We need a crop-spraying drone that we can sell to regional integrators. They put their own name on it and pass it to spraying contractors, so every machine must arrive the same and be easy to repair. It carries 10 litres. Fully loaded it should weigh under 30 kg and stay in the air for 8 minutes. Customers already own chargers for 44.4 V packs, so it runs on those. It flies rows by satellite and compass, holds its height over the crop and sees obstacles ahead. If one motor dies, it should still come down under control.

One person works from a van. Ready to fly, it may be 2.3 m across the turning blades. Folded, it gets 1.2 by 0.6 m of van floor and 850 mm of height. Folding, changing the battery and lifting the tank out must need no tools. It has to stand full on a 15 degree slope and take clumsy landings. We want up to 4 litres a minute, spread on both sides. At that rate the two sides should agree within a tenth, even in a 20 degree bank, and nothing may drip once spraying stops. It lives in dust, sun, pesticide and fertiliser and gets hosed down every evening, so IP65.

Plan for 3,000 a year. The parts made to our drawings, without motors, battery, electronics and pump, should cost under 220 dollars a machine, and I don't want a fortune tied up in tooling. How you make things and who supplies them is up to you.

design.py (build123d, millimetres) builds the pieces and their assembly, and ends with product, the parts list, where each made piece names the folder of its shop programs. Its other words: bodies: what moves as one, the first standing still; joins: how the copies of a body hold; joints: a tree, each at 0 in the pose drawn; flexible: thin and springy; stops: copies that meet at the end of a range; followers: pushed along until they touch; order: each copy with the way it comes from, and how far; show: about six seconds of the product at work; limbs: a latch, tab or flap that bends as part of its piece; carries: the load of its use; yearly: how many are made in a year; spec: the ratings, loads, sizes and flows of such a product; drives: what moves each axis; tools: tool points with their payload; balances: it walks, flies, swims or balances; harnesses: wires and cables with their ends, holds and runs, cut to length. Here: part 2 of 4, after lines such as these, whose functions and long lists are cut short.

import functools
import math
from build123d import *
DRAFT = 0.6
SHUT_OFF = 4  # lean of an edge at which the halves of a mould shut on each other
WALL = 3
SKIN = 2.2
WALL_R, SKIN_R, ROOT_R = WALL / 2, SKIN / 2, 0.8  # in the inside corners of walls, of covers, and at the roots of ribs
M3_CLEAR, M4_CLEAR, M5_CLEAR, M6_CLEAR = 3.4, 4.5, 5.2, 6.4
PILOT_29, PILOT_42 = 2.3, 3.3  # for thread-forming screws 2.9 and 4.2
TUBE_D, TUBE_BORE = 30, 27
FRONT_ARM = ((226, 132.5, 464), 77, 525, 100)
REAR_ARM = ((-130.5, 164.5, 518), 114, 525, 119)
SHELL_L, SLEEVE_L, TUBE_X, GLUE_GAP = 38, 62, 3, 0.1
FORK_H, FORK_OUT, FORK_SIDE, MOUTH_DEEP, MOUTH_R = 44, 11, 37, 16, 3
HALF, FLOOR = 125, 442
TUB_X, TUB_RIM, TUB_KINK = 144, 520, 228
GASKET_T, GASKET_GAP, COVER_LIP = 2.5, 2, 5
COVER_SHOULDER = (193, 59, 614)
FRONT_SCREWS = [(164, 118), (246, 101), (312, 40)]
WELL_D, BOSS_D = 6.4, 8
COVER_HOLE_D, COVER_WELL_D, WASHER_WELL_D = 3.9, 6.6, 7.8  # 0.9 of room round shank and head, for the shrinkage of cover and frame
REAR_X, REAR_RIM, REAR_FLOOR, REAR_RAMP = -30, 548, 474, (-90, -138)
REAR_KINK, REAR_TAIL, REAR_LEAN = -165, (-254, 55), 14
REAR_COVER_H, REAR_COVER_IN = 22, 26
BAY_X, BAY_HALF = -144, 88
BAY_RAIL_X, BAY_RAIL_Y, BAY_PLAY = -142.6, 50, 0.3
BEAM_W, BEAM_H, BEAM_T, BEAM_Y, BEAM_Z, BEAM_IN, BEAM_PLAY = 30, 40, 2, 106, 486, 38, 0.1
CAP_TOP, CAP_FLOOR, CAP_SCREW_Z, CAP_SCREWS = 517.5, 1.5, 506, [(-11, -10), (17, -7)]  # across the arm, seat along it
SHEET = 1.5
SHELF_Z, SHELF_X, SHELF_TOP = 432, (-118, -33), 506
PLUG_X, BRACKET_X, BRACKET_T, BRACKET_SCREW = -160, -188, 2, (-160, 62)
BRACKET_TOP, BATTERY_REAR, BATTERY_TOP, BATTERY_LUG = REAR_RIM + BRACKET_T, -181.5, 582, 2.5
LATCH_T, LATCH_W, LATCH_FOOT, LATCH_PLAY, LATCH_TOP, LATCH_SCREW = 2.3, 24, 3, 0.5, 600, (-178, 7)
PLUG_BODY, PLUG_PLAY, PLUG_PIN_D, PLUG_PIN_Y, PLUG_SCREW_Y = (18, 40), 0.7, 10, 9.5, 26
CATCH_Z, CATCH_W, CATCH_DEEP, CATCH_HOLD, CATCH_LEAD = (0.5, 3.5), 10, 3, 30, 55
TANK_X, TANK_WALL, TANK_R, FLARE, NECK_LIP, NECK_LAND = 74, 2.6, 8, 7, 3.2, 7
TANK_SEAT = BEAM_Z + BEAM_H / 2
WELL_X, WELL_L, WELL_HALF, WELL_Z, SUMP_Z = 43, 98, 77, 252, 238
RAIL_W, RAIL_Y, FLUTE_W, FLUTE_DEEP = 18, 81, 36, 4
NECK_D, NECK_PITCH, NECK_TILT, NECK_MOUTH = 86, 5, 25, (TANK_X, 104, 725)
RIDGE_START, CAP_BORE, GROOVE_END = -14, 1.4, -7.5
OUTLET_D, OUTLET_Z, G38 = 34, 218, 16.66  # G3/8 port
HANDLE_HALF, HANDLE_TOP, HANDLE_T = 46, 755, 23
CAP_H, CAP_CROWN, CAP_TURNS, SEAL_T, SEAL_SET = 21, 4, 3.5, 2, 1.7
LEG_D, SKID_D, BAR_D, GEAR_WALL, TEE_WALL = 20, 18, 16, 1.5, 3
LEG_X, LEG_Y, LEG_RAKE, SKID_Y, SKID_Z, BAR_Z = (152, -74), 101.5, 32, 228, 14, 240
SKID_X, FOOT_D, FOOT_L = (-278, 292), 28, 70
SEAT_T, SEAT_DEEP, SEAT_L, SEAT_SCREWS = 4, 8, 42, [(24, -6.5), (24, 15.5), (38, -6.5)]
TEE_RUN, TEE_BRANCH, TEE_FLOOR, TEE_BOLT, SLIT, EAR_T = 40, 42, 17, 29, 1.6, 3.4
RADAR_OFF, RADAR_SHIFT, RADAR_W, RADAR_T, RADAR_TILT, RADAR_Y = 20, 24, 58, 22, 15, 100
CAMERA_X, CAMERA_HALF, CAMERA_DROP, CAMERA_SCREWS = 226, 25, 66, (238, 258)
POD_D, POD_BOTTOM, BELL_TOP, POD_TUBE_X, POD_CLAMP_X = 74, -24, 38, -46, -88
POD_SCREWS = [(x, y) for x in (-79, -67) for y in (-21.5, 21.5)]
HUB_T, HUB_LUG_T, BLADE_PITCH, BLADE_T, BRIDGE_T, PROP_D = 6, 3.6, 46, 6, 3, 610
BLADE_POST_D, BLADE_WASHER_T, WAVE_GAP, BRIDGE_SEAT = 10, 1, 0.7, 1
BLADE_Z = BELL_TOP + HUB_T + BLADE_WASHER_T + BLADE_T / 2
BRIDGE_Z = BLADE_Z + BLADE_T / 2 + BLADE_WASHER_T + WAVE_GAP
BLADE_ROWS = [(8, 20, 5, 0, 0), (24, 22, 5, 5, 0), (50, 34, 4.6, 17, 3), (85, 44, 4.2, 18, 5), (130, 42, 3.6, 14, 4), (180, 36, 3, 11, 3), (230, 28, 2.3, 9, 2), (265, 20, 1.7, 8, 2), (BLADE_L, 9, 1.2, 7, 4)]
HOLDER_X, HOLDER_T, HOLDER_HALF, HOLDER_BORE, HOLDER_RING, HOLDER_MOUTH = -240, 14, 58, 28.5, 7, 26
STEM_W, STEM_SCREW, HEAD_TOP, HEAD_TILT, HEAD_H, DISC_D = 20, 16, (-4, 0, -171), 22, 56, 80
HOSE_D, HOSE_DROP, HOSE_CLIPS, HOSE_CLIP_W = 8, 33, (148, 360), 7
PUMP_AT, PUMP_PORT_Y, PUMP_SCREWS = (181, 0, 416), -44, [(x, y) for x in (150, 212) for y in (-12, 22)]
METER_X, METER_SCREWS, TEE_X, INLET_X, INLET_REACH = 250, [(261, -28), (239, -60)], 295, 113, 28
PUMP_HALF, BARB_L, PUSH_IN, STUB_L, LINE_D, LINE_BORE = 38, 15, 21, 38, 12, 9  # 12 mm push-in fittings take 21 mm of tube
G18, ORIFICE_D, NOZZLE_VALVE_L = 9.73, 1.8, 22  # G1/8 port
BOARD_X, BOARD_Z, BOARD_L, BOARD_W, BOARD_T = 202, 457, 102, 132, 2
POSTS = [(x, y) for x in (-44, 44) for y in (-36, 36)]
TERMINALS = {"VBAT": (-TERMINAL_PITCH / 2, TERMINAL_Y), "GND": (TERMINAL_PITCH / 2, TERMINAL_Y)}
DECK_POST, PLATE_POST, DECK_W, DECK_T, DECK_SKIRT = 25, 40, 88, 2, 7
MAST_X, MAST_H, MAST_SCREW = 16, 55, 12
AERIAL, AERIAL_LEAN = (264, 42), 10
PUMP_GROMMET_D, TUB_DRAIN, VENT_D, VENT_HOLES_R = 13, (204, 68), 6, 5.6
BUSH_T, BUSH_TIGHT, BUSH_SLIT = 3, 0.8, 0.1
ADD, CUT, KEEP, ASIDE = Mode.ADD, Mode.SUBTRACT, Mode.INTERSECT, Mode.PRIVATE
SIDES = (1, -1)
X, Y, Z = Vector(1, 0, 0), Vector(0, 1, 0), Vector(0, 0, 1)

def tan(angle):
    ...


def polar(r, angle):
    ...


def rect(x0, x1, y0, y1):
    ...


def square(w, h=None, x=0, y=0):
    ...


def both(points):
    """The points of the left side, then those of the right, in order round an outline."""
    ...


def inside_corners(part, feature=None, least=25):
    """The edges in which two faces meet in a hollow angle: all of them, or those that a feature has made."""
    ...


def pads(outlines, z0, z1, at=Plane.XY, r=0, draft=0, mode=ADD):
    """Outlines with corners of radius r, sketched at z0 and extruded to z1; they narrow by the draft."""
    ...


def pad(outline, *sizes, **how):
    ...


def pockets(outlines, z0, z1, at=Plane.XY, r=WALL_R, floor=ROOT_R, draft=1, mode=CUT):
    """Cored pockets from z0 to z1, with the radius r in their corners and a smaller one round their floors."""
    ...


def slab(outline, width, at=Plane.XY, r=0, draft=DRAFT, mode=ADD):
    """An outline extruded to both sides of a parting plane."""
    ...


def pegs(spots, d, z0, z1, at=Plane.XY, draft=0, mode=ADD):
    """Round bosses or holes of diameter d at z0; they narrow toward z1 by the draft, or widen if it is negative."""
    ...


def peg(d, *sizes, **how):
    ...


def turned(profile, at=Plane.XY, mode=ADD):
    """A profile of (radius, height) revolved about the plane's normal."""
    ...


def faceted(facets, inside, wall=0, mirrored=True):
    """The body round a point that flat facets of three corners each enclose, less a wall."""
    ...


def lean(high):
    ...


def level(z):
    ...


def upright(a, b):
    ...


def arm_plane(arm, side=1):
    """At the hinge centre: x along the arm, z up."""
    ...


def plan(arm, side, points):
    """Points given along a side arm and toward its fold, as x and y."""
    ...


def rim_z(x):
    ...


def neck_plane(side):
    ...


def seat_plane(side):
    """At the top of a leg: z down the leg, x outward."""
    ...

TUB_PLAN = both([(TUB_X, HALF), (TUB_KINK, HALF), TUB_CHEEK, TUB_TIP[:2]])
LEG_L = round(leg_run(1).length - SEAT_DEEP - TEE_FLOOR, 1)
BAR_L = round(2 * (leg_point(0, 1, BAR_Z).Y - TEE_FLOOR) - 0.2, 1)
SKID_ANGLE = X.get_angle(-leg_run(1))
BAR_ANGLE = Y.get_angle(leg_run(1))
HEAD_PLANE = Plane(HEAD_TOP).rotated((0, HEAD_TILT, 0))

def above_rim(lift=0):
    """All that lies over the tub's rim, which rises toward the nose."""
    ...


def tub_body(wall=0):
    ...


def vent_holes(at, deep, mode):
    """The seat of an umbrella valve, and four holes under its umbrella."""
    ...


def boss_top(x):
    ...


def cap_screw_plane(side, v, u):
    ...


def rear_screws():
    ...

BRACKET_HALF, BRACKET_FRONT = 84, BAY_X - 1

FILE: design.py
def make_connector_bracket():
    """Carries the battery connector and the latch behind the bay."""
    with BuildPart() as bracket:
        pad(rect(BRACKET_X, BRACKET_FRONT, -BRACKET_HALF, BRACKET_HALF), 0, BRACKET_T, r=3)
        pad(square(PLUG_BODY[0] + 0.8, PLUG_BODY[1] + 0.8, PLUG_X), 0, BRACKET_T, r=2, mode=CUT)
        pegs(both([BRACKET_SCREW, LATCH_SCREW, (PLUG_X, PLUG_SCREW_Y)]), M3_CLEAR, 0, BRACKET_T, mode=CUT)
    return bracket.part


def make_battery_latch(drilled=True):
    """A spring post whose hook reaches 2 mm over the battery's lug; a thumb pushes it back."""
    face, tip, toe = BATTERY_REAR - BATTERY_LUG, BATTERY_REAR - LATCH_PLAY, LATCH_SCREW[0] + 5.5
    back, hook, top = face - LATCH_T, BATTERY_TOP + LATCH_PLAY - BRACKET_TOP, LATCH_TOP - BRACKET_TOP
    with BuildPart() as latch:
        slab([(back, 0), (toe, 0), (toe, LATCH_FOOT), (face + 1.5, LATCH_FOOT), (face, LATCH_FOOT + 2), (face, hook), (tip, hook), (tip, hook + 2), (face, hook + 8), (face, top), (back, top)], LATCH_W)
        if drilled:
            pegs(both([LATCH_SCREW]), M3_CLEAR, 1, -LATCH_FOOT - 1, Plane.XZ, mode=CUT)
    return latch.part


def upper_plate_flat():
    with BuildSketch() as flat:
        RectangleRounded(BOARD_L - 2, 84, 6)
        with Locations(POSTS + both([(MAST_X, MAST_SCREW)])):
            Circle(M3_CLEAR / 2, mode=CUT)
        with GridLocations(1, 66, 1, 2):
            SlotOverall(50, 6, mode=CUT)
    return flat.sketch


def make_upper_plate():
    with BuildPart() as plate:
        extrude(upper_plate_flat(), SHEET)
    return plate.part


def make_deck():
    """A skirted cover over the distribution board, on which the avionics are stuck."""
    with BuildPart() as deck:
        pad(square(BOARD_L + 2, DECK_W), -DECK_SKIRT, DECK_T, r=7, draft=1)
        fillet(deck.faces().sort_by(Axis.Z)[-1].edges(), 2.5)
        pad(square(BOARD_L - 2, DECK_W - 2 * DECK_T), -DECK_SKIRT, 0, r=5, draft=1, mode=CUT)
        pads([square(1.4, DECK_W - 3, x) for x in (-24, 24)] + [square(BOARD_L - 1, 1.4)], 0.5, -5, draft=1)
        fillet(inside_corners(deck.part), ROOT_R)
        pegs(POSTS, M3_CLEAR, -1, DECK_T, mode=CUT)
    return deck.part


def make_distribution_board():
    with BuildPart() as board:
        pad(square(BOARD_L, BOARD_W), 0, BOARD_T, r=3)
        pegs(POSTS, 3.2, 0, BOARD_T, mode=CUT)
        pegs(TERMINALS.values(), M6_CLEAR, 0, BOARD_T, mode=CUT)
    return board.part


# ---------------------------------------------------------------- covers

def front_cover_body(wall=0):
    rim = [(x, y, rim_z(x) + COVER_LIP) for x, y in TUB_PLAN[:4]]
    rear = ((TUB_X, 0, rim[0][2]), rim[0], COVER_SHOULDER)
    lips = [((*a, rim_z(a[0])), (*b, rim_z(b[0])), (a[0] + (220 - a[0]) * 0.002, a[1] * 0.998, rim_z(a[0]) + COVER_LIP)) for a, b in zip([TUB_PLAN[-1], *TUB_PLAN[:3]], TUB_PLAN[:4])]
    top = (rim[2], rim[3], COVER_SHOULDER)
    body = faceted([level(500), rear, (rim[0], rim[1], COVER_SHOULDER), (rim[1], rim[2], COVER_SHOULDER), top, *lips], (220, 0, 540), wall)
    return body


def make_front_cover():
    with BuildPart() as cover:
        add(front_cover_body())
        with BuildPart(mode=CUT):
            add(front_cover_body(SKIN))
            fillet(edges(), SKIN_R)
            for x, y in FRONT_SCREWS:
                pegs(both([(x, y)]), WASHER_WELL_D + 3, boss_top(x), 620, draft=-1, mode=CUT)
        add(above_rim(GASKET_GAP), mode=KEEP)
        for x, y in FRONT_SCREWS:
            pegs(both([(x, y)]), WASHER_WELL_D, boss_top(x) + 2, 620, draft=-1, mode=CUT)
            pegs(both([(x, y)]), COVER_HOLE_D, boss_top(x) - 1, boss_top(x) + 3, mode=CUT)
    return cover.part


def make_cover_gasket():
    with BuildPart() as gasket:
        with BuildSketch(Plane.XY.offset(500)):
            outline = Polygon(*TUB_PLAN[::-1], align=None, mode=ASIDE)
            offset(outline, -0.3, kind=Kind.INTERSECTION)
            offset(outline, -WALL - 0.1, kind=Kind.INTERSECTION, mode=CUT)
        extrude(amount=100)
        add(above_rim(), mode=KEEP)
        add(above_rim(GASKET_T), mode=CUT)
    return gasket.part


def rear_cover_bodies(wall=0):
    """The hump round the battery, and the lid over each wing."""
    def roof(outline, high, lean, inside, mirrored):
        facets = [level(REAR_RIM - 20), level(REAR_RIM + high)]
        for a, b, inward in zip(outline, outline[1:], lean):
            way = Vector(b[1] - a[1], a[0] - b[0]).normalized()
            way *= math.copysign(1, way.dot(Vector(inside) - Vector(a)))
            lip = [tuple(Vector(*p, REAR_RIM + 4) + way * 0.1) for p in (a, b)]
            facets.append(((*a, REAR_RIM), *lip))
            if inward:
                facets.append((*lip, tuple(Vector(*a, REAR_RIM + high) + way * inward)))
        return faceted(facets, (*inside, REAR_RIM), wall, mirrored)

    hump = [(REAR_X, 0), (REAR_X, HALF), (REAR_KINK, HALF), REAR_TAIL, (REAR_TAIL[0], 0)]
    wing = [(-52, -22.5), (FORK_OUT, -22), (FORK_OUT, FORK_SIDE), (-79, FORK_SIDE + 0.5), (-52, -22.5)]
    return [roof(hump, REAR_COVER_H, (0, REAR_COVER_IN, 1.5 * REAR_COVER_IN, 2.5 * REAR_COVER_IN), (-140, 0), True),
            *(roof(plan(REAR_ARM, side, wing), 11, (9, 14, 9, 0), plan(REAR_ARM, side, [(-20, 5)])[0], False) for side in SIDES)]


OPENING_X, OPENING_HALF = BRACKET_X - 2, BAY_HALF + 0.3  # at the rim; it widens upward as a lead-in


def make_rear_cover():
    with BuildPart() as cover:
        add(rear_cover_bodies())
        with BuildPart(mode=CUT) as room:
            add([body.fillet(SKIN_R, body.edges()) for body in rear_cover_bodies(SKIN)])
            pad(both([(OPENING_X - SKIN - 0.6, OPENING_HALF + SKIN + 0.6), (0, OPENING_HALF + SKIN + 0.6)]), REAR_RIM + 30, REAR_RIM - 30, r=6, draft=1, mode=CUT)
            pegs(rear_screws(), COVER_WELL_D + 3.2, REAR_RIM - 1, 600, draft=-1, mode=CUT)
        split(bisect_by=Plane.XY.offset(REAR_RIM))
        fillet(inside_corners(cover.part, room.part), ROOT_R)
        flare = 30 * tan(3)
        pad(both([(OPENING_X - flare, OPENING_HALF + flare), (0, OPENING_HALF + flare)]), REAR_RIM + 30, REAR_RIM - 1, r=5, draft=3, mode=CUT)
        pegs(rear_screws(), COVER_WELL_D, REAR_RIM + 2, 600, draft=-1, mode=CUT)
        pegs(rear_screws(), COVER_HOLE_D, REAR_RIM, REAR_RIM + 3, mode=CUT)
    return cover.part


def fork_spot(u, v, z):
    return (*plan(FRONT_ARM, 1, [(u, v)])[0], z)


def corner_hood(wall=0, inset=0, spread=0.8, rise=DRAFT):
    """The hood's body; toward the tub each side spreads, and its floor rises outward."""
    at, z0, near, far = fork_spot, FLOOR + FORK_H, inset - 20.5, FORK_SIDE - 2 - inset
    a, b, floor = at(FORK_OUT - 1, near, z0 + 5), at(FORK_OUT - 1, far, z0 + 5), z0 - 4 * wall
    return faceted([(at(-30, 0, floor), at(-30, 9, floor), at(10, 0, floor + 40 * tan(rise))), (a, b, at(-4, 0, CAP_TOP)), (a, b, at(FORK_OUT - 0.8, 0, z0)), (at(-4, 0, CAP_TOP), at(-4, 9, CAP_TOP), at(-30, 0, CAP_TOP + 1)),
                    upright(a[:2], at(-30, near - spread, 0)[:2]), upright(b[:2], at(-30, far + spread, 0)[:2]), upright(at(-50, 0, 0)[:2], at(-50, 9, 0)[:2])], at(-10, 5, 500), wall, False)


def cap_room():
    """The hollow of a corner cap. It is open below, where the core shuts off, so its sides and floor lean."""
    with BuildPart(mode=ASIDE) as room:
        add(corner_hood(2, inset=0.7, spread=2.3, rise=SHUT_OFF))
        fillet(edges(), SKIN_R)
    return room.part


def cap_relief():
    """Keeps a corner cap off the radius at the fork's root."""
    ledge = Plane(fork_spot(-12, 0, FLOOR + FORK_H + WALL_R), z_dir=Z + arm_plane(FRONT_ARM).x_dir * tan(SHUT_OFF))
    return split(tub_body(-WALL_R - 0.3), ledge, Keep.BOTTOM, ASIDE)


def make_left_corner_cap():
    """The sloping hood over a front fork's pivot bolt, with a blanked seat for a positioning aerial."""
    slope = Plane((*plan(FRONT_ARM, 1, [(2, 3)])[0], CAP_SCREW_Z), z_dir=arm_plane(FRONT_ARM).x_dir * 26 + Z * 14)
    with BuildPart() as cap:
        add(corner_hood())
        peg(16, -1, 1, slope, 35)
        with BuildPart(mode=CUT):
            add(cap_room())
            for v, u in CAP_SCREWS:
                peg(WELL_D + 3.2, -CAP_FLOOR, 30, cap_screw_plane(1, v, u), -1, CUT)
        add(tub_body(), mode=CUT)
        add(cap_relief(), mode=CUT)
        for v, u in CAP_SCREWS:
            peg(WELL_D, 0, 30, cap_screw_plane(1, v, u), -1, CUT)
            peg(M3_CLEAR, 1, -CAP_FLOOR - 1, cap_screw_plane(1, v, u), mode=CUT)
    return cap.part


def make_right_corner_cap():
    with BuildPart() as cap:
        mirror(make_left_corner_cap(), Plane.XZ)
    return cap.part


# ---------------------------------------------------------------- tank

def cap_thread(d, turns, start, base, crest, at=Plane.XY, mode=ADD):
    """A ridge or groove of NECK_PITCH; base and crest are distances from the diameter d, each with its half width."""
    (r0, w0), (r1, w1) = base, crest
    section = Face(Wire.make_polygon([(d / 2 + r, 0, start + z) for r, z in ((r0, -w0), (r1, -w1), (r1 + 0.04 * (r1 - r0), 0), (r1, w1), (r0, w0))]))
    path = Edge.make_helix(NECK_PITCH, turns * NECK_PITCH, d / 2, (0, 0, start))
    add(Location(at) * Rot(0, 0, 20) * Solid.sweep(section, Wire([path]), is_frenet=True), mode=mode)


OUTLET_MOUTH = Plane((WELL_X, 0, OUTLET_Z), X, -Z)
NECKS = [(NECK_D, neck_plane(1)), (NECK_D, neck_plane(-1)), (OUTLET_D, OUTLET_MOUTH)]


@functools.cache
def tank_body(wall=0):
    """Faceted shoulder, the well that passes through the body, two filler necks, handle and outlet."""
    hip, chest, brow = (110, HALF - 1, 668), (186, 62, 616), (146, 68, 698)
    seat = TANK_SEAT
    facets = [level(seat), ((TANK_X, 0, 708), (TANK_X, 9, 708), (156, 0, 704)), ((TANK_X, 0, 708), (TANK_X, 9, 708), (0, 0, 704)),
              upright((TANK_X, HALF), hip[:2]), upright((TANK_X, HALF), (0, HALF - 2)), upright(hip[:2], chest[:2]), upright((0, HALF - 2), (-24, 98)), upright((-24, 0), (-24, 98)),
              (hip, chest, brow), (chest, brow, (196, 0, 620)), ((TUB_X - 5, 0, 525), (TUB_X - 5, 9, 525), (COVER_SHOULDER[0] - 5, 0, COVER_SHOULDER[2])),
              (hip, brow, (TANK_X, HALF, 669)), ((TANK_X, HALF, 669), (TANK_X, 68, 701), (0, HALF, 660)), ((-24, 0, 640), (-24, 9, 640), (16, 0, 704)),
              ((26, 0, seat), (26, 9, seat), (-24, 0, 552))]
    r, (lip, corner) = TANK_R - wall, (NECK_LIP, 1.4) if wall else (0, 0.4)
    with BuildPart() as body:
        add(faceted(facets, (TANK_X, 0, 600), TANK_R))
        offset(amount=r)
        with BuildPart():
            x0, x1, y = WELL_X - WELL_L / 2, WELL_X + WELL_L / 2, WELL_HALF
            well = [level(600), upright((x0, 0), (x0, 9)), upright((x1, 0), (x1, 9)), upright((WELL_X, y), (x1, y - 1.5)), upright((WELL_X, y), (x0, y - 1.5)),
                    *(((WELL_X, y, WELL_Z), (WELL_X, 26, SUMP_Z), (x, y, WELL_Z + 3)) for x in (x0, x1)), *(((WELL_X, 0, SUMP_Z), (WELL_X, 9, SUMP_Z), (x, 0, SUMP_Z + 3)) for x in (x0, x1))]
            add(faceted(well, (WELL_X, 0, 400), TANK_R))
            offset(amount=r)
            for side in SIDES:
                floor, half = WELL_L / 2 - FLUTE_DEEP - wall, FLUTE_W / 2 + wall * 0.2
                pad(both([(WELL_X + side * floor, half), (WELL_X + side * (floor + 8), half + 20)]), 200, 620, mode=CUT)
            with BuildPart():  # a rail on each flank, with the notch that latches it
                top, half = RAIL_Y - wall, RAIL_W / 2 - wall * 0.3
                low, high, deep = BEAM_Z + CATCH_Z[0] - 0.6 * wall, BEAM_Z + CATCH_Z[1] + 1 + 0.3 * wall, CATCH_DEEP + 0.3
                rail = [(WELL_Z + 12, top - 7), (WELL_Z + 40, top), (low - deep * tan(CATCH_HOLD), top), (low, top - deep), (high, top - deep), (high + deep * tan(CATCH_LEAD), top), (590, top)]
                slab([(v, u) for u, v in both(rail)], 60, Plane.YZ.offset(WELL_X), draft=1)
                pad([(WELL_X + u, v) for v, u in both([(-top - 2, half - 3), (8 - top, half + 12), (top - 8, half + 12), (top + 2, half - 3)])], 200, 620, mode=KEEP)
        z = seat - FLARE
        flare = [level(460), level(570), upright((x0 + 6, 0), (x0 + 6, 9)), upright((x1 + 20, 0), (x1 + 20, 9)), upright((0, y + 20), (9, y + 20)), ((x1, 0, z), (x1, 9, z), (x1 + FLARE, 0, seat)),
                 ((26, y, z), (x1, y, z), (26, y + FLARE, seat)), ((26, y, z), (-24, y, 552 - FLARE), (26, y + FLARE, seat))]
        with BuildPart():
            add(faceted(flare, (WELL_X, 0, 540), TANK_R))
            offset(amount=r)
        for side in SIDES:
            turned([(0, -62), (NECK_D / 2 - 12, -62), (NECK_D / 2 - 2 - wall, -48), (NECK_D / 2 - 2 - wall, -lip - corner), (NECK_D / 2 - 2 - wall - corner, -lip), (0, -lip)], neck_plane(side))
        stub, deep = OUTLET_D / 2 - 2 - wall, OUTLET_Z - SUMP_Z - 0.4 * wall
        turned([(0, -lip), (stub - corner, -lip), (stub, -lip - corner), (stub, deep + 3), (stub + 10, deep - 7), (0, deep - 7)], OUTLET_MOUTH)
        post, top = HANDLE_HALF - HANDLE_T / 2, HANDLE_TOP - HANDLE_T / 2
        with BuildLine(Plane.YZ.offset(TANK_X)) as loop:
            FilletPolyline((-post, 690), (-post, top), (post, top), (post, 690), radius=14)
        with BuildSketch(Plane((TANK_X, -post, 690))):
            RectangleRounded(HANDLE_T + 1 - 2 * wall, HANDLE_T - 2 * wall, 9.5 - wall)
        sweep(path=loop.line)
        for d, at in [] if wall else NECKS:
            cap_thread(d, 1.4, RIDGE_START, (-2.45, 1.75), (-0.2, 0.5), at)
    return body.part


def make_tank():
    with BuildPart() as tank:
        add(tank_body())
        add(tank_body(TANK_WALL), mode=CUT)
        for d, at in NECKS:
            peg(d - 2 * NECK_LAND, 1, -NECK_LIP - 1, at, mode=CUT)
    return tank.part


def screw_cap(d, ribs, crown, threaded):
    """Its sealing face lies on z = 0; its thread overlaps the neck's ridge by 1.2 mm."""
    r, high = d / 2, CAP_H - WALL
    bore, start = r - CAP_BORE, RIDGE_START - SEAL_SET - NECK_PITCH + 0.25
    turned([(0, WALL + crown), (0.3 * r, WALL + crown), (0.6 * r, WALL + 0.7 * crown), (r - 2, WALL), (r + 1.4, 1.8), (r + 2.8, -1), (r + 3.2, 4 - high), (r + 5.2, 3 - high), (r + 5.3, -high), (0, -high)])
    pegs([polar(r + 0.8, 360 * k / ribs) for k in range(ribs)], 7.4, 2 - high, -4, draft=3)
    turned([(0, crown), (0.3 * r, crown), (0.6 * r, 0.7 * crown), (r - 6.5, 0), (bore, 0), (bore + lean(high), 1 - high), (bore + 1, -high), (0, -high)], mode=CUT)
    if threaded:  # cut on the lathe, not unscrewed from the core
        for z in (start + k * NECK_PITCH for k in range(3)):
            cap_thread(d, min(1, (GROOVE_END - z) / NECK_PITCH), z, (-1.7, 1.7), (0.4, 0.5), mode=CUT)


def make_filler_cap(threaded=True):
    with BuildPart() as cap:
        screw_cap(NECK_D, 8, CAP_CROWN, threaded)
        top = CAP_CROWN + WALL
        pads([square(22, 2.6, side * 20) for side in SIDES], top - 3.4, top + 1.5, r=1, draft=3)
        turned([(8, top - 1), (8.2, top + 3), (10, top + 3), (11, top - 1)])
        vent_holes(Plane.XY, top + 1, CUT)
    return cap.part


def make_outlet_cap(tapped=True):
    with BuildPart() as cap:
        screw_cap(OUTLET_D, 10, 0, tapped)
        peg(24, 2, 11, draft=1)
        peg(G38 - 2, -1, 12, draft=1, mode=CUT)
        if tapped:
            peg(G38, -1, 12, mode=CUT)
    return cap.part


def ring(outside, inside, thick):
    with BuildPart() as part:
        with BuildSketch():
            Circle(outside / 2)
            Circle(inside / 2, mode=CUT)
        extrude(amount=thick)
    return part.part


def make_filler_seal():
    return ring(NECK_D - 2 * CAP_BORE + BUSH_TIGHT, NECK_D - 13, SEAL_T)  # a tight fit in the cap


# ---------------------------------------------------------------- landing gear

def gear_tube(d, length, holes=(), pilot=None):
    with BuildPart() as tube:
        add(ring(d, d - 2 * GEAR_WALL, length))
        if holes:
            pegs([(0, z) for z in holes], M3_CLEAR, -d, d, Plane.YZ, mode=CUT)
        if pilot:
            pegs([(0, pilot)], PILOT_29, 0, d, Plane.YZ, mode=CUT)
    return tube.part


LEG_SCREW = 12
SKID_HOLES = [x - LEG_RAKE - SKID_X[0] - TEE_RUN / 2 + 5 for x in LEG_X]
BAR_HOLES = [TEE_BOLT - TEE_FLOOR - 0.1, BAR_L - TEE_BOLT + TEE_FLOOR + 0.1]


def make_leg():
    return gear_tube(LEG_D, LEG_L, pilot=LEG_SCREW)


def make_skid():
    return gear_tube(SKID_D, SKID_X[1] - SKID_X[0], SKID_HOLES)


def make_crossbar():
    return gear_tube(BAR_D, BAR_L, BAR_HOLES)


def branch_plane(angle):
    """z along a tee's branch, y along the mould's pull."""
    return Plane((0, 0, 0), (*polar(1, angle + 90), 0), (*polar(1, angle), 0))


PINCH_OFF = LEG_D / 2 + TEE_WALL + 3.6
# Where the pinch screw and the cross bolt stand
SKID_TEE_BOLTS = tuple(branch_plane(SKID_ANGLE).from_local_coords((PINCH_OFF, 0, TEE_BRANCH - 7)))[:2], (5 - TEE_RUN / 2, 0)
BAR_TEE_BOLTS = (0, -PINCH_OFF), polar(TEE_BOLT, BAR_ANGLE)
BRANCH_CORE = Plane((2, 0, 0), X, Y)


def leg_bore(at, floor, mouth):
    """Drilled for the leg, which stands on the rim of the drill's point."""
    r = LEG_D / 2
    turned([(0, floor - r * tan(31)), (r, floor), (r, mouth + 1), (0, mouth + 1)], at, CUT)


def pinch_ears(spot, outward):
    slab(rect(-7, 5, -6, 6), 2 * EAR_T + SLIT, Plane((*spot, 0), outward, Z), 2.5, 1)


def make_skid_tee(drilled=True):
    """Cross-bolted on the skid; its slit branch, cored small and drilled to the leg's rake, pinches the leg."""
    at, r = branch_plane(SKID_ANGLE), LEG_D / 2
    with BuildPart() as tee:
        peg(SKID_D + 2 * TEE_WALL, -TEE_RUN / 2, TEE_RUN / 2, Plane.YZ)
        turned([(0, 0), (r + 0.6, 0), (r + 0.6, TEE_FLOOR - 4), (r + TEE_WALL, TEE_FLOOR), (r + TEE_WALL, TEE_BRANCH - 0.6), (r + TEE_WALL - 0.6, TEE_BRANCH), (0, TEE_BRANCH)], at)
        pinch_ears(SKID_TEE_BOLTS[0], at.x_dir)
        for side in SIDES:
            pegs(SKID_TEE_BOLTS[1:], 8, side * (SKID_D / 2 + TEE_WALL + 0.5), 0, draft=-1)
        for side in SIDES:
            peg(SKID_D + 0.04, 0, side * (TEE_RUN / 2 + 1), Plane.YZ, -DRAFT, CUT)
        pad(rect(0, 30, -SLIT / 2 - 0.2, SLIT / 2 + 0.2), TEE_BRANCH + 1, TEE_FLOOR + 4, at, draft=DRAFT, mode=CUT)
        pegs(SKID_TEE_BOLTS, M3_CLEAR, -20, 20, mode=CUT)
        turned([(0, 0), (r - 3.4, 0), (r - 3.2, TEE_FLOOR - 1), (r - 1.3, TEE_FLOOR + 0.3), (r - 1, TEE_BRANCH + 2), (0, TEE_BRANCH + 2)], BRANCH_CORE, CUT)
        if drilled:
            leg_bore(at, TEE_FLOOR, TEE_BRANCH)
    return tee.part


def make_crossbar_tee():
    """Pinches the leg; its spigot is cross-bolted inside the crossbar."""
    at, r, end = branch_plane(BAR_ANGLE), BAR_D / 2 - GEAR_WALL - 0.15, TEE_RUN / 2 + 1
    with BuildPart() as tee:
        turned([(0, 0), (BAR_D / 2 + 2, 0), (BAR_D / 2 + 2, TEE_FLOOR - 0.1), (r, TEE_FLOOR + 0.1), (r, TEE_BRANCH - 1.2), (r - 1, TEE_BRANCH - 0.2), (0, TEE_BRANCH)], at)
        for side in SIDES:
            pad(both([(5, 7), (TEE_FLOOR - 2.4, 7), (TEE_FLOOR - 2.4, 3.4), (TEE_BRANCH - 3, 3.4)]), side * 11, side * 1.5, Plane((0, 0, 0), at.z_dir, Z), 1, 1, CUT)
        peg(LEG_D + 2 * TEE_WALL, -TEE_RUN / 2, TEE_RUN / 2, Plane.YZ)
        pinch_ears(BAR_TEE_BOLTS[0], -Y)
        for side in SIDES:
            peg(LEG_D + 0.04, 0, side * end, Plane.YZ, -DRAFT, CUT)
            pad(both([(0, SLIT / 2), (side * end, SLIT / 2 + lean(end))]), 0, 30, Plane.XZ, mode=CUT)
        pegs(BAR_TEE_BOLTS, M3_CLEAR, -20, 20, mode=CUT)
    return tee.part


SEAT_PINCH = (LEG_D / 2 + TEE_WALL + 4.6, SEAT_L - 7)
SEAT_CORE = [(0, -10), (LEG_D / 2 - 1.2 + (SEAT_DEEP + 10) * tan(SHUT_OFF), -10), (LEG_D / 2 - 1.2, SEAT_DEEP)]  # the hollow over the leg's stop

def make_left_leg_seat(drilled=True):
    """A flange under the frame with a raked, slit socket for the leg."""
    at = seat_plane(1)
    wide = Plane(at.origin, at.x_dir, -at.y_dir)
    with BuildPart() as seat:
        peg(LEG_D + 2 * TEE_WALL, SEAT_L, -10, at, -DRAFT)
        pad(rect(9, SEAT_PINCH[0] + 6, -EAR_T - 1.3, EAR_T + 1.3), -12, SEAT_L, at, 1.5, DRAFT)
        with BuildPart():  # a gusset from the socket out between the screws
            pad(rect(-2.4, 2.6, 8, 43), -8, SEAT_L, at, draft=DRAFT)
            split(bisect_by=Plane((41, 0, -SEAT_T), Y, (-0.9, 0, 1)))
        split(bisect_by=Plane.XY, keep=Keep.BOTTOM)
        pad([(-15, -13), (44, -13), (44, 6), (29, 22.5), (-15, 22.5)], 0, -SEAT_T, r=5, draft=19)
        turned([*SEAT_CORE, (LEG_D / 2 - 0.5, SEAT_DEEP), (LEG_D / 2 - 0.15, SEAT_L - 0.8), (LEG_D / 2 + 0.65, SEAT_L), (0, SEAT_L)], at, CUT)
        pad(rect(0, 30, -SLIT / 2 - 0.2, SLIT / 2 + 0.2), SEAT_L, SEAT_DEEP - 4, at, draft=DRAFT, mode=CUT)
        if drilled:
            leg_bore(at, SEAT_DEEP, SEAT_L)
            pegs([SEAT_PINCH], M4_CLEAR, -10, 10, wide, mode=CUT)
            pegs([(0, SEAT_DEEP + LEG_SCREW)], M3_CLEAR, 0, 20, wide, mode=CUT)
            pegs(SEAT_SCREWS, M4_CLEAR, 1, -SEAT_T - 1, mode=CUT)
    return seat.part


def make_right_leg_seat(drilled=True):
    with BuildPart() as seat:
        mirror(make_left_leg_seat(drilled), Plane.XZ)
    return seat.part


def make_skid_foot():
    with BuildPart() as foot:
        turned([(0, 4), (FOOT_D / 2, 4), (FOOT_D / 2, 14 - FOOT_L), (SKID_D / 2 + 2, 4 - FOOT_L), (0, 4 - FOOT_L)])
        fillet(foot.faces().sort_by(Axis.Z)[-1].edges(), 4)
        turned([(0, 0), (SKID_D / 2 - 0.35, 0), (SKID_D / 2 - 0.35, 5 - FOOT_L), (SKID_D / 2 + 0.6, 4 - FOOT_L), (0, 4 - FOOT_L)], mode=CUT)
    return foot.part


RADAR_SCREWS = [(RADAR_SHIFT + 4, side * 14) for side in SIDES]
MOUNT_W, MOUNT_PINCH = 38, -BAR_D / 2 - TEE_WALL - 3.6


def make_radar_mount(drilled=True):
    """A slit collar on the crossbar with a plate for a radar; the radar looks along x."""
    with BuildPart() as mount:
        for side in SIDES:
            peg(BAR_D + 2 * TEE_WALL, 0, side * 8, draft=DRAFT)
        slab(rect(MOUNT_PINCH - 5, -9, -EAR_T - SLIT / 2, EAR_T + SLIT / 2), 14, r=1)
        slab([(0, -10), (RADAR_OFF - 2, -4), (RADAR_OFF - 2, RADAR_SHIFT + 14), (-2, 10)], 4, draft=2)
        slab(rect(9, RADAR_OFF - 2, -1.6, 1.6), 15)
        slab(rect(RADAR_OFF - 3.3, RADAR_OFF, -6, RADAR_SHIFT + 18), MOUNT_W, r=1)
        for side in SIDES:
            peg(BAR_D + 0.04, 0, side * 9, draft=-DRAFT, mode=CUT)
            pad(rect(-30, 0, -SLIT / 2 - 0.1, SLIT / 2 + 0.1), side * 9, 0, draft=DRAFT, mode=CUT)
        if drilled:
            pegs([(MOUNT_PINCH, 0)], M3_CLEAR, -9, 9, Plane.XZ, mode=CUT)
            pegs(RADAR_SCREWS, M3_CLEAR, RADAR_OFF - 5, RADAR_OFF + 1, Plane.YZ, mode=CUT)
    return mount.part


def make_camera_mount(drilled=True):
    """An open stirrup under the nose, for a camera that isn't fitted; z points forward."""
    length = CAMERA_SCREWS[1] - CAMERA_X + 6
    with BuildPart() as mount:
        slab(rect(-CAMERA_HALF, CAMERA_HALF, -CAMERA_DROP, 0), 10, r=4)
        for side in SIDES:
            pad(rect(4.4 - CAMERA_HALF, CAMERA_HALF - 4.4, 4.4 - CAMERA_DROP, -4.5), side * 5, 0, r=2, draft=DRAFT, mode=CUT)
        pad(rect(-18, 18, -4.4, -0.02), 4, length, r=0.8, draft=0.5)
        if drilled:
            pegs([(0, x - CAMERA_X) for x in CAMERA_SCREWS], M3_CLEAR, -1, 5, Plane.XZ, mode=CUT)
    return mount.part


# ---------------------------------------------------------------- on the arms

def on_head(x, z):
    point = HEAD_PLANE.from_local_coords((x, 0, z))
    return point.X, point.Z


def make_spray_stem(drilled=True):
    """A ribbed drop stem from the pod's underside to the leaning spray head."""
    top = POD_BOTTOM
    with BuildPart() as stem:
        slab([(12, top - 2), (-20, top - 2), (-14, -56), (-14, -112), (-27, -143), on_head(-22, 2), on_head(15, 2), (12, -155)], STEM_W, Plane.XZ, 1)
        slab(rect(-22, 14, top - 5, top), 2 * STEM_SCREW + 10, Plane.XZ, 1)
        slab([on_head(x, z) for x, z in rect(-23, 17, 0, 4)], 2 * STEM_SCREW + 10, Plane.XZ, 1)
        slab([(11, top - 8), (13.6, top - 14), (13.6, -148), (11, -154)], 6, Plane.XZ)  # a rib down the outer face
        fillet(inside_corners(stem.part), ROOT_R)
        flutes = [[(9, z - 5), (-11, z), (-11, z - 4), (9, z - 9)] for z in range(-54, -109, -6)] + [[(9, -119), (-12.2, -113.7), (-13.8, -117.3), (9, -123)]]
        bays = [[(9.4, top - 5.2), (-16.8, top - 5.2), (-11.8, -51.5), (9.4, -56.5)], [(9.4, -125), (-14.4, -119), (-24.4, -143.5), on_head(-19.8, 4.2), on_head(11.8, 4.2), (9.4, -155)]]
        for side in SIDES:
            pockets(flutes + bays, side * (STEM_W / 2 + 1), side * 1.4, Plane.XZ, 1.2)
        if drilled:
            pegs(both([(0, STEM_SCREW)]), M3_CLEAR, top + 1, top - 5, mode=CUT)
            pegs(both([(0, STEM_SCREW)]), M3_CLEAR, -1, 5, HEAD_PLANE, mode=CUT)
    return stem.part


CLIP_SCREW_DROP = 22


def make_hose_clip(drilled=True):
    """A pinch band round the arm tube with an eye for the hose; y is up."""
    with BuildPart() as band:
        for side in SIDES:
            peg(TUBE_D + 3.6, 0, side * HOSE_CLIP_W / 2, draft=1)
            pegs([(0, -HOSE_DROP)], HOSE_D + 3.6, 0, side * HOSE_CLIP_W / 2, draft=1)
        slab([(-3.2, -14), (-3.2, -25.8), (1.2, -25.8), (1.2, -30), (4.4, -31), (4.4, -14)], HOSE_CLIP_W)
        for side in SIDES:
            peg(TUBE_D + 0.02, 0, side * HOSE_CLIP_W, draft=-DRAFT, mode=CUT)
            pegs([(0, -HOSE_DROP)], HOSE_D, 0, side * HOSE_CLIP_W, draft=-DRAFT, mode=CUT)
            pad(rect(-1.1, 0.5, -26.5, -10), side * HOSE_CLIP_W / 2, 0, draft=DRAFT, mode=CUT)
        if drilled:
            pegs([(-CLIP_SCREW_DROP, 0)], M3_CLEAR, -5, 6, Plane.YZ, mode=CUT)
    return band.part


def make_blade_holder():
    """A clip of 95 Shore A on the arm tube, with a ribbed post and a yoke that straddles both folded blades; y is up."""
    r, under = HOLDER_MOUTH / 2, BLADE_Z + 5
    yoke = [(10, 12), (under, 17), (under, HOLDER_HALF - 5), (18, HOLDER_HALF - 6), (18, HOLDER_HALF - 1), (under + 5, HOLDER_HALF)]
    with BuildPart() as holder:
        slab([(x, y) for y, x in both(yoke)], HOLDER_T, r=2, draft=1)
        slab([(x, y) for y, x in both([(-8, 16), (-16, 16.5), (-23, 19), (-25, 15)])], HOLDER_T, draft=1)
        for side in SIDES:
            peg(HOLDER_BORE + 2 * HOLDER_RING, 0, side * HOLDER_T / 2, draft=1)
        for side in SIDES:
            pads([[(-10, 23.6), (-14, under + 1.5), (11, under + 1.5)], [(-7, 22), (10, 22), (14, under - 1.5)]], side * HOLDER_T / 2, side * 2, r=1, draft=2, mode=CUT)
            peg(HOLDER_BORE, 0, side * HOLDER_T, draft=-DRAFT, mode=CUT)
            pad([(x, y) for y, x in both([(0, r), (-14, r), (-27, r + 5)])], side * HOLDER_T / 2, 0, draft=1, mode=CUT)
    return holder.part

# ---------------------------------------------------------------- bought: power set and propeller

def arm_tube(arm):
    return ring(TUBE_D, TUBE_BORE, arm[2] + POD_TUBE_X - TUBE_X)


BEARING_Z, STATOR_Z, STATOR_H, POD_LEAD_X, POD_HOLE_X = (9, 25), 14, 15, -24, -29


def make_motor_base():
    """Controller housing, bearing tube, guard ring and the slit tube clamp."""
    r = POD_D / 2
    with BuildPart() as base:
        turned([(0, POD_BOTTOM), (r - 5, POD_BOTTOM), (r - 1, POD_BOTTOM + 5), (r - 1, -3), (r, -2), (r, 8), (r - 0.6, 8.5), (r, 9), (r, 31), (0, 31)])
        turned([(0, -20), (22, -20), (22, -36), (18.5, -52), (18.5, POD_CLAMP_X + 1), (17.5, POD_CLAMP_X), (0, POD_CLAMP_X)], Plane.YZ)
        pad(rect(-85, -61, -26, 26), -7, 5, r=4)
        with BuildSketch(Plane.XY.offset(-4)) as blend:  # a flange sweeps from the clamp's ears into the housing
            with Locations((-2.5, 0)):
                Circle(r + 0.5)
            Polygon(*rect(-64, 0, -22.5, 22.5), align=None)
            fillet(blend.vertices().filter_by_position(Axis.X, -40, -20), 24)
        extrude(blend.sketch, 8)
        turned([(0, 7), (9, 7), (9, BEARING_Z[0]), (11, BEARING_Z[0]), (11, 15), (9.5, 15), (9.5, BEARING_Z[1]), (11, BEARING_Z[1]), (11, 32), (0, 32)], mode=CUT)
        turned([(14, STATOR_Z), (16, STATOR_Z), (16, 8), (r - 1.4, 8), (r - 1.4, 32), (14, 32)], mode=CUT)
        turned([(0, POD_TUBE_X), (TUBE_D / 2, POD_TUBE_X), (TUBE_D / 2, POD_CLAMP_X + 0.6), (TUBE_D / 2 + 0.6, POD_CLAMP_X), (0, POD_CLAMP_X)], Plane.YZ, CUT)
        peg(TUBE_BORE, POD_TUBE_X, -39, Plane.YZ, mode=CUT)
        pad(rect(-10, 10, -14, 6), POD_LEAD_X, -40, Plane.YZ, 4, mode=CUT)
        pegs([(POD_HOLE_X, 0)], 13, POD_BOTTOM, -10, mode=CUT)  # passes a spray head's XT30
        pad(rect(POD_CLAMP_X, -54, -30, 30), -0.6, 0.6, mode=CUT)
        pegs(POD_SCREWS, 3, 0, -7, mode=CUT)
        pegs(POD_SCREWS, M3_CLEAR, 0, 5, mode=CUT)
        pad(rect(-20, 26, -12.5, 12.5), POD_BOTTOM, 4, r=3, mode=CUT)
        pegs(both([(0, STEM_SCREW)]), 3, POD_BOTTOM, POD_BOTTOM + 8, mode=CUT)
    return base.part


def make_speed_controller():
    """80 A field-oriented controller on the pod's bottom lid: board, six switches, two capacitors."""
    z = POD_BOTTOM
    with BuildPart() as esc:
        pad(rect(-20, 26, -12.5, 12.5), z, z + 2, r=3)
        pads([square(9, 8, x, y) for x in (-10, 3, 16) for y in (-6, 6)], z + 2, z + 5)
        pad(rect(-18, 24, -11.5, 11.5), z + 5, z + 6.6, r=2)
        pegs([(17, -5.6), (17, 5.6)], 10, z + 6.6, z + 24)
        pad(square(9, 9, -6), z + 6.6, z + 8)
    return esc.part


def make_position_lamp():
    with BuildPart() as lamp:
        pad(rect(-62, -42, -9, 9), -14, -27, r=4, draft=8)
        turned([(0, -20), (22, -20), (22, -36), (18.5, -52), (18.5, -70), (0, -70)], Plane.YZ, CUT)
    return lamp.part


def spokes(count, r0, r1, width):
    """Outlines of radial bars, evenly spaced."""
    return [[tuple(Vector(u, v).rotate(Axis.Z, 360 * k / count))[:2] for u, v in rect(r0, r1, -width / 2, width / 2)] for k in range(count)]


def make_stator():
    with BuildPart() as stator:  # 62 x 15, 24 wound teeth
        peg(42, STATOR_Z, STATOR_Z + STATOR_H)
        pads(spokes(24, 20, 29.4, 4.4), STATOR_Z - 2, STATOR_Z + STATOR_H + 2)
        pads(spokes(24, 29.4, 30.8, 6.4), STATOR_Z, STATOR_Z + STATOR_H)
        peg(28, 0, 40, mode=CUT)
    return stator.part


def make_motor_bearing():
    with BuildPart() as bearing:  # 6900-2RS
        turned([(5, 0), (6.9, 0), (6.9, 0.3), (9.3, 0.3), (9.3, 0), (11, 0), (11, 6), (9.3, 6), (9.3, 5.7), (6.9, 5.7), (6.9, 6), (5, 6)])
    return bearing.part


HUB_SCREWS = square(28, 14)
BLADE_PIVOTS = both([(0, BLADE_PITCH / 2)])


def make_motor_bell():
    """Lid, shaft and the steel ring with its 28 magnets."""
    r = POD_D / 2
    with BuildPart() as bell:
        turned([(0, 8), (6.5, 8), (6.5, 8.95), (4.98, 8.95), (4.98, 31.05), (6.5, 31.05), (6.5, 33), (33.4, 33), (33.4, 12), (35, 12), (35, 32), (r, 32), (r, BELL_TOP - 3), (r - 4, BELL_TOP),
                (4, BELL_TOP), (4, BELL_TOP + 2), (0, BELL_TOP + 2)])
        pads(spokes(28, 31.4, 33.8, 5.6), STATOR_Z, STATOR_Z + STATOR_H)
        pegs(HUB_SCREWS, 3, BELL_TOP, 32, mode=CUT)
    return bell.part


def make_propeller_hub():
    """The blades turn on two smooth posts; the bolts draw the bridge plate down on the posts, not on the blades."""
    top = BRIDGE_Z + BRIDGE_SEAT
    with BuildPart() as hub:
        with BuildSketch(Plane.XY.offset(BELL_TOP)):
            SlotCenterToCenter(BLADE_PITCH, 22, rotation=90)
        extrude(amount=HUB_T)
        with BuildSketch(Plane.XY.offset(BELL_TOP)):
            for x, y in HUB_SCREWS[1:3]:
                SlotCenterPoint((0, y), (x, y), 8)
        extrude(amount=HUB_LUG_T)
        peg(9, BELL_TOP + HUB_T, BRIDGE_Z - 0.1)
        pegs(BLADE_PIVOTS, BLADE_POST_D - 0.04, BELL_TOP + HUB_T, top)
        chamfer(hub.edges().group_by(Axis.Z)[-1], 0.3)
        peg(8.05, BELL_TOP, BELL_TOP + 2.5, mode=CUT)
        pegs(HUB_SCREWS, M3_CLEAR, BELL_TOP, top, mode=CUT)
        pegs(BLADE_PIVOTS, 5, BELL_TOP, top, mode=CUT)
    return hub.part


def make_bridge_plate():
    with BuildPart() as plate:
        for width, thick in ((21, BRIDGE_T - 1), (14, BRIDGE_T)):
            with BuildSketch():
                SlotCenterToCenter(BLADE_PITCH + 10, width, rotation=90)
            extrude(amount=thick)
        chamfer(plate.faces().sort_by(Axis.Z)[-1].edges(), 0.5)
        pegs(BLADE_PIVOTS, M5_CLEAR, 0, BRIDGE_T, mode=CUT)
        pegs(BLADE_PIVOTS, BLADE_POST_D, 0, BRIDGE_SEAT, mode=CUT)
    return plate.part


def blade(sense):
    """Along x from its pivot; sense 1 lifts when it turns anticlockwise from above."""
    foils = []
    for x, chord, thick, pitch, sweep_back in BLADE_ROWS:
        def point(u, v):
            y, z, _ = Vector(u * chord - sweep_back, v * thick).rotate(Axis.Z, pitch)
            return Vector(x, sense * y, z)
        upper = [point(*p) for p in ((-0.5, -0.06), (-0.2, 0.32), (0.15, 0.5), (0.42, 0.28), (0.5, -0.1), (0.42, -0.42), (0.15, -0.45), (-0.2, -0.3), (-0.5, -0.24))]
        foils.append(Wire([Edge.make_spline(upper), Edge.make_line(upper[-1], upper[0])]))
    with BuildPart() as part:
        add(Solid.make_loft(foils))
        peg(27, -BLADE_T / 2, BLADE_T / 2)
        peg(BLADE_POST_D + 0.05, -BLADE_T, BLADE_T, mode=CUT)
    return part.part


# ---------------------------------------------------------------- bought: spray line

CHANNEL_X, NIPPLE_L = -32, 10
HEAD_INLET = Plane((CHANNEL_X, 0, -5)).rotated((0, -35, 0))
HEAD_LEAD = Plane((*polar(24.3, 140), -8), z_dir=(*polar(1, 140), 0))


def make_spray_head():
    """Shell with the liquid channel, round a potted motor with its driver."""
    with BuildPart() as head:
        turned([(0, 0), (22, 0), (24, -2), (25, -26), (26, -27), (26, -38), (33, -44), (33, -47), (0, -47)])
        pad(rect(CHANNEL_X - 7, -18, -7, 7), -1, -43, r=6)
        peg(14, 0, NIPPLE_L, HEAD_INLET)
        screws = [polar(26, a) for a in (0, 100, 260)]
        pegs(screws, 8, -46, -30)  # the shell's screws, on their bosses
        pegs(screws, 5.5, -30, -28, draft=15)
        peg(G18, NIPPLE_L - 7, NIPPLE_L, HEAD_INLET, mode=CUT)
        peg(5.4, -1, NIPPLE_L, HEAD_INLET, mode=CUT)
        pegs([(CHANNEL_X, 0)], 5, -4, -41, mode=CUT)
        pegs([(0, -39)], 4.6, CHANNEL_X, -12, Plane.YZ, mode=CUT)
        pegs([(-13, 0)], 4, -38, -47, mode=CUT)
        peg(29, -10, -33, mode=CUT)
        peg(5.06, -30, -47, mode=CUT)
        pegs(both([(0, STEM_SCREW)]), 3, 0, -8, mode=CUT)
    return head.part


def make_spray_disc():
    """The motor's rotor and shaft with the grooved, toothed cup."""
    r, z = DISC_D / 2, -HEAD_H
    with BuildPart() as disc:
        turned([(0, -10.1), (14, -10.1), (14, -32.9), (2.5, -32.9), (2.5, -48), (6, -48), (6, z - 2), (20, z - 2), (r - 3, z + 5), (r, z + 5), (r, z + 3), (21, z - 4), (0, z - 4)])
        pads(spokes(18, 9, 27, 1), z - 2.5, z + 2)
        pads([[polar(r - 2, a), polar(r + 0.5, a - 2.9), polar(r + 0.5, a + 2.9)] for a in range(0, 360, 6)], z, z + 6, mode=CUT)
    return disc.part


def make_pump():
    """Along y, 123 x 76 x 52: motor, crank case, diaphragm head with its ports, and the mounting plate."""
    top = FLOOR - PUMP_AT[2]
    with BuildPart() as pump:
        peg(46, -61.5, 0, Plane.XZ)
        pad(rect(-24, 24, -24, top), 0, 26, Plane.XZ, 7)
        pad([(-24, -26), (-18, -61.5), (18, -61.5), (24, -26)], -22, 16, r=6)
        pegs([(-19, -31), (19, -31), (-17, -45), (17, -45), (0, -57)], 6, -22, -24)
        pegs([(-7, -47), (7, -47), (-6, -35), (6, -35)], 11, -22, -26, draft=10)
        r, root = LINE_BORE / 2, PUMP_HALF - BARB_L
        barb = [(0, PUMP_HALF), (r - 0.3, PUMP_HALF), (r + 0.6, PUMP_HALF - 4), (r, PUMP_HALF - 4), (r + 0.6, PUMP_HALF - 7.5), (r, PUMP_HALF - 7.5), (r, root), (LINE_D / 2, root)]
        turned(both(barb), Plane((0, PUMP_PORT_Y, 0), Y, X))
        pad(rect(-PUMP_HALF, PUMP_HALF, -19, 29), top - 3, top, r=5)
        pegs([(x - PUMP_AT[0], y) for x, y in PUMP_SCREWS], M4_CLEAR, top - 3, top, mode=CUT)
        pegs([(PUMP_PORT_Y, 0)], 6, -PUMP_HALF, PUMP_HALF, Plane.YZ, mode=CUT)
        turned([(0, -57), (3.03, -57), (3.03, -50), (12.5, -50), (12.5, -10), (3.03, -10), (3.03, 6), (14, 6), (14, 22), (0, 22)], Plane.XZ, CUT)
        pegs([(0, -14)], 3, 0, -25, mode=CUT)  # weep hole
    return pump.part


def make_pump_rotor():
    with BuildPart() as rotor:  # magnet rotor, shaft and eccentric bearing
        turned([(0, -56), (3, -56), (3, -49.9), (12, -49.9), (12, -10.1), (3, -10.1), (3, 19), (0, 19)], Plane.XZ)
        pegs([(0, 1.5)], 22, 10, 17, Plane.XZ)
    return rotor.part


STUB_END = PUMP_HALF - BARB_L + STUB_L


def make_ear_clamp():
    with BuildPart() as band:
        peg(LINE_D + 0.8, 0, 6)
        pad(square(5, 4, 0, -LINE_D / 2 - 1), 0, 6, r=1)
        peg(LINE_D - 0.4, 0, 6, mode=CUT)
    return band.part


def make_flow_meter():
    top, inlet = FLOOR - PUMP_AT[2], PUMP_AT[0] + STUB_END - METER_X
    with BuildPart() as meter:
        peg(30, -10, top)
        peg(19, inlet - PUSH_IN, 0, Plane.YZ)
        peg(LINE_D, 0, TEE_X - METER_X - 7, Plane.YZ)
        ears = [(x - METER_X, y - PUMP_PORT_Y) for x, y in METER_SCREWS]
        with BuildSketch(Plane.XY.offset(top - 3)):
            SlotCenterPoint((0, 0), ears[0], 9)
        extrude(amount=3)
        pegs(ears, M3_CLEAR, top - 3, top, mode=CUT)
        peg(LINE_D, inlet - PUSH_IN, inlet, Plane.YZ, mode=CUT)
        peg(7, -40, 40, Plane.YZ, mode=CUT)
    return meter.part


def make_hose_tee():
    with BuildPart() as fitting:
        peg(14, -17, 17, Plane.XZ)
        peg(11, -20, 20, Plane.XZ)
        peg(19, -7 - PUSH_IN, -4, Plane.YZ)
        peg(LINE_D, -7 - PUSH_IN, -7, Plane.YZ, mode=CUT)
        peg(5, -8, 0, Plane.YZ, mode=CUT)
        peg(6, -20, 20, Plane.XZ, mode=CUT)
    return fitting.part


ELBOW_H, ELBOW_REACH, VALVE_L = 18, 30, 24


def make_anti_drip_valve():
    """The pump's suction opens it; it shuts against the full tank's 0.05 bar, also with the hose pulled off."""
    with BuildPart() as valve:
        peg(G38, -8, 0)
        pad(hexagon(21), 0, VALVE_L)
        peg(G38, VALVE_L - 10, VALVE_L, mode=CUT)
        peg(9, -8, VALVE_L, mode=CUT)
    return valve.part


def make_nozzle_valve():
    """Shuts its hose when the pump stops; its orifice drops 0.1 bar at 0.5 L/min and 2.7 at 2.5, so the heads share evenly in a bank."""
    with BuildPart() as valve:
        peg(G18, -6, 0)
        pad(hexagon(14), 0, 6)
        peg(13.6, 6, NOZZLE_VALVE_L - 3)
        peg(12, 6, NOZZLE_VALVE_L)
        peg(5.4, -4, NOZZLE_VALVE_L, mode=CUT)
        peg(ORIFICE_D, -6, -4, mode=CUT)
    return valve.part


def make_outlet_elbow():
    with BuildPart() as elbow:
        peg(G38, -8, 0)
        pad([polar(11.5, a) for a in range(0, 360, 60)], 0, 6)
        peg(19, 6, 28.5)
        pegs([(0, ELBOW_H)], 21, 0, ELBOW_REACH - 3, Plane.YZ)
        pegs([(0, ELBOW_H)], 18, 0, ELBOW_REACH, Plane.YZ)
        pegs([(0, ELBOW_H)], 7, -5, ELBOW_REACH, Plane.YZ, mode=CUT)
        peg(8.4, -8, ELBOW_H, mode=CUT)
    return elbow.part


def make_inlet_elbow():
    with BuildPart() as elbow:
        peg(19, -10.5, INLET_REACH, Plane.YZ)
        peg(18, 0, -INLET_REACH)
        peg(LINE_D, INLET_REACH - PUSH_IN, INLET_REACH, Plane.YZ, mode=CUT)
        peg(8, -5, INLET_REACH, Plane.YZ, mode=CUT)
        peg(7, 0, -INLET_REACH, mode=CUT)
    return elbow.part


def make_strainer():
    with BuildPart() as strainer:
        turned([(8, 0), (OUTLET_D / 2 - 1.8, 0), (OUTLET_D / 2 - 1.8, SEAL_T), (9.5, SEAL_T), (8, 24), (0, 24), (0, 23), (7, 23)])
        pads(spokes(10, 5, 12, 1.2), 6, 21, mode=CUT)
    return strainer.part


def make_vent_valve():
    with BuildPart() as valve:
        turned([(0, -1.5), (8, -0.6), (8, 0), (VENT_D / 2, 0), (VENT_D / 2, WALL), (VENT_D / 2 + 1, WALL), (2, WALL + 3), (0, WALL + 3)])
    return valve.part


# ---------------------------------------------------------------- bought: electrics

BATTERY_X, BATTERY_HALF, BATTERY_NECK = (BAY_RAIL_X + BAY_PLAY, REAR_X - BAY_PLAY), 81.5, REAR_RIM + 8
BATTERY_RIBS = {-60: SHELF_TOP + 2, -124: REAR_FLOOR - 8}  # where each pair of guide ribs stands, and how far down it reaches
PLUG_SCREWS = both([(0, PLUG_SCREW_Y)])


def make_battery():
    with BuildPart() as pack:
        pad(rect(*BATTERY_X, -BATTERY_HALF, BATTERY_HALF), SHELF_Z + SHEET, BATTERY_NECK, r=8)
        chamfer(pack.faces().sort_by(Axis.Z)[0].edges(), 3)
        half = BAY_HALF - lean(REAR_RIM - FLOOR) - BAY_PLAY
        for x, foot in BATTERY_RIBS.items():
            pad([(y, z) for z, y in both([(foot, BATTERY_HALF - 1), (foot + 8, half), (REAR_RIM - 1, half), (REAR_RIM + 7, BATTERY_HALF - 1)])], x - 5, x + 5, Plane.YZ)
    return pack.part


def make_battery_head():
    """Holds the management board, the switch and the socket; it carries the handle."""
    rear = BATTERY_REAR
    with BuildPart() as head:
        pad(both([(BATTERY_X[1], 60), (BATTERY_X[1] - 22, BATTERY_HALF), (-152, BATTERY_HALF), (rear, 44)]), BATTERY_NECK, BATTERY_TOP, r=4)
        chamfer(head.faces().sort_by(Axis.Z)[-1].edges(), 3)
        with BuildPart():
            pad([(y, z) for z, y in both([(BATTERY_TOP - 4, 79), (606, 68), (610, 50)])], -134, -98, Plane.YZ, 2)
            pad([(y, z) for z, y in both([(BATTERY_TOP - 5, 62), (598, 52)])], -136, -96, Plane.YZ, 2, mode=CUT)
            pads([square(24, 5, -116, y) for y in range(-44, 45, 11)], 608.5, 612, mode=CUT)
        pegs([(-80, -32)], 16, BATTERY_TOP, BATTERY_TOP + 2)
        pad(square(56, 92, -116), BATTERY_TOP, BATTERY_TOP - 5, r=8, draft=30, mode=CUT)  # room for the fingers
        for side in SIDES:
            pads([square(88, 1.6, -102, z) for z in (572.5, 575.5)], side * BATTERY_HALF, side * (BATTERY_HALF - 0.8), Plane.XZ, mode=CUT)
        wide, long = (size + 2 * PLUG_PLAY for size in PLUG_BODY)
        pad(square(wide, long, PLUG_X), BATTERY_NECK, BATTERY_NECK + 12, r=4, mode=CUT)
        pad(square(wide + 4, long + 4, PLUG_X), BATTERY_NECK, BATTERY_NECK + 4, r=6, draft=30, mode=CUT)
        contacts = both([(PLUG_X, PLUG_PIN_Y)])
        pegs(contacts, PLUG_PIN_D + 2, BATTERY_NECK + 2, BATTERY_NECK + 12)
        pegs(contacts, PLUG_PIN_D, BATTERY_NECK + 2, BATTERY_NECK + 11, mode=CUT)
        pad([(rear + 3, BATTERY_TOP), (rear - BATTERY_LUG, BATTERY_TOP), (rear - BATTERY_LUG, BATTERY_TOP - 2), (rear + 3, BATTERY_TOP - 14)], -11, 11, Plane.XZ)
    return head.part


def make_battery_connector():
    with BuildPart() as plug:
        pad(square(PLUG_BODY[0] + 4, 2 * PLUG_SCREW_Y + 10), 0, 3, r=5)
        pad(square(*PLUG_BODY), -8, 17, r=4)
        chamfer(plug.faces().sort_by(Axis.Z)[-1].edges(), 1)
        pad(square(PLUG_BODY[0] - 4, PLUG_BODY[1] - 4), 6, 17, r=2.5, mode=CUT)
        for x, y in both([(0, PLUG_PIN_Y)]):
            turned([(0, 6), (PLUG_PIN_D / 2, 6), (PLUG_PIN_D / 2, 14.5), (PLUG_PIN_D / 2 - 1.2, 16), (0, 16)], Plane((x, y, 0)))
        pegs(PLUG_SCREWS, M3_CLEAR, 0, 3, mode=CUT)
    return plug.part


CONTROLLER, POWER_MODULE, RECEIVER, MODULE_X = (46, 72, 18), (25, 44, 13), (24, 46, 13), 37
# The flight controller's sockets in each end, with their pins, and those on its top
PORTS = {"radar": (-15, 4), "liquid": (-9, 3), "front": (-3, 3), "disc": (3, 3), "second": (9, 3), "third": (15, 3)}
TOP_PORTS = {"supply": (-12, 0, 6), "radio": (12, 0, 4), "satellite": (0, 27, 4)}


def socket_size(pins):
    """A JST GH socket's mouth."""
    return 4.4, 1.25 * pins + 1.5


def module(size, on_top, in_ends=()):
    length, width, high = size
    with BuildPart() as case:
        pad(square(length, width), 0, high, r=3)
        chamfer(case.faces().sort_by(Axis.Z)[-1].edges(), 0.8)
        pads([square(*socket_size(pins), x, y) for x, y, pins in on_top], high, high - 3.2, mode=CUT)
        for side in SIDES if in_ends else ():
            pads([square(*socket_size(pins), x, high / 2) for x, pins in in_ends], side * width / 2, side * (width / 2 - 3.2), Plane.XZ, mode=CUT)
    return case.part


def make_compass_mast():
    with BuildPart() as mast:  # lifts the compass away from the main current
        turned([(0, 0), (17, 0), (17, 6), (6, 6), (4, 9), (4, MAST_H - 6), (20, MAST_H - 2), (20, MAST_H), (0, MAST_H)])
        pegs(both([(0, MAST_SCREW)]), 3, 0, 6, mode=CUT)
    return mast.part


def make_satellite_receiver():
    with BuildPart() as puck:
        peg(54, 0, 15)
        fillet(puck.faces().sort_by(Axis.Z)[-1].edges(), 5)
    return puck.part


def make_radar():
    """In its mount's coordinates."""
    with BuildPart() as radar:
        pad(square(RADAR_W + 4, RADAR_W + 8, RADAR_SHIFT), RADAR_OFF, RADAR_OFF + 7, Plane.YZ, 6)
        pad(square(RADAR_W, RADAR_W, RADAR_SHIFT), RADAR_OFF + 7, RADAR_OFF + RADAR_T, Plane.YZ, 5, 5)
        fillet(radar.faces().sort_by(Axis.X)[-1].edges(), 2)
        pegs(RADAR_SCREWS, 3, RADAR_OFF, RADAR_OFF + 7, Plane.YZ, mode=CUT)
    return radar.part


def make_aerial():
    with BuildPart() as aerial:
        turned([(0, 11), (3, 11), (3, 0), (5, 0), (5, -9), (3.6, -10), (3.6, -14), (0, -14)])
        pegs([(0, -14)], 10, -4.4, 4.4, Plane.XZ)  # knuckle
        turned([(0, 0), (4, 0), (3.5, -56), (2.5, -58), (0, -58)], Plane((0, 0, -14)).rotated((0, AERIAL_LEAN, 0)))
    return aerial.part
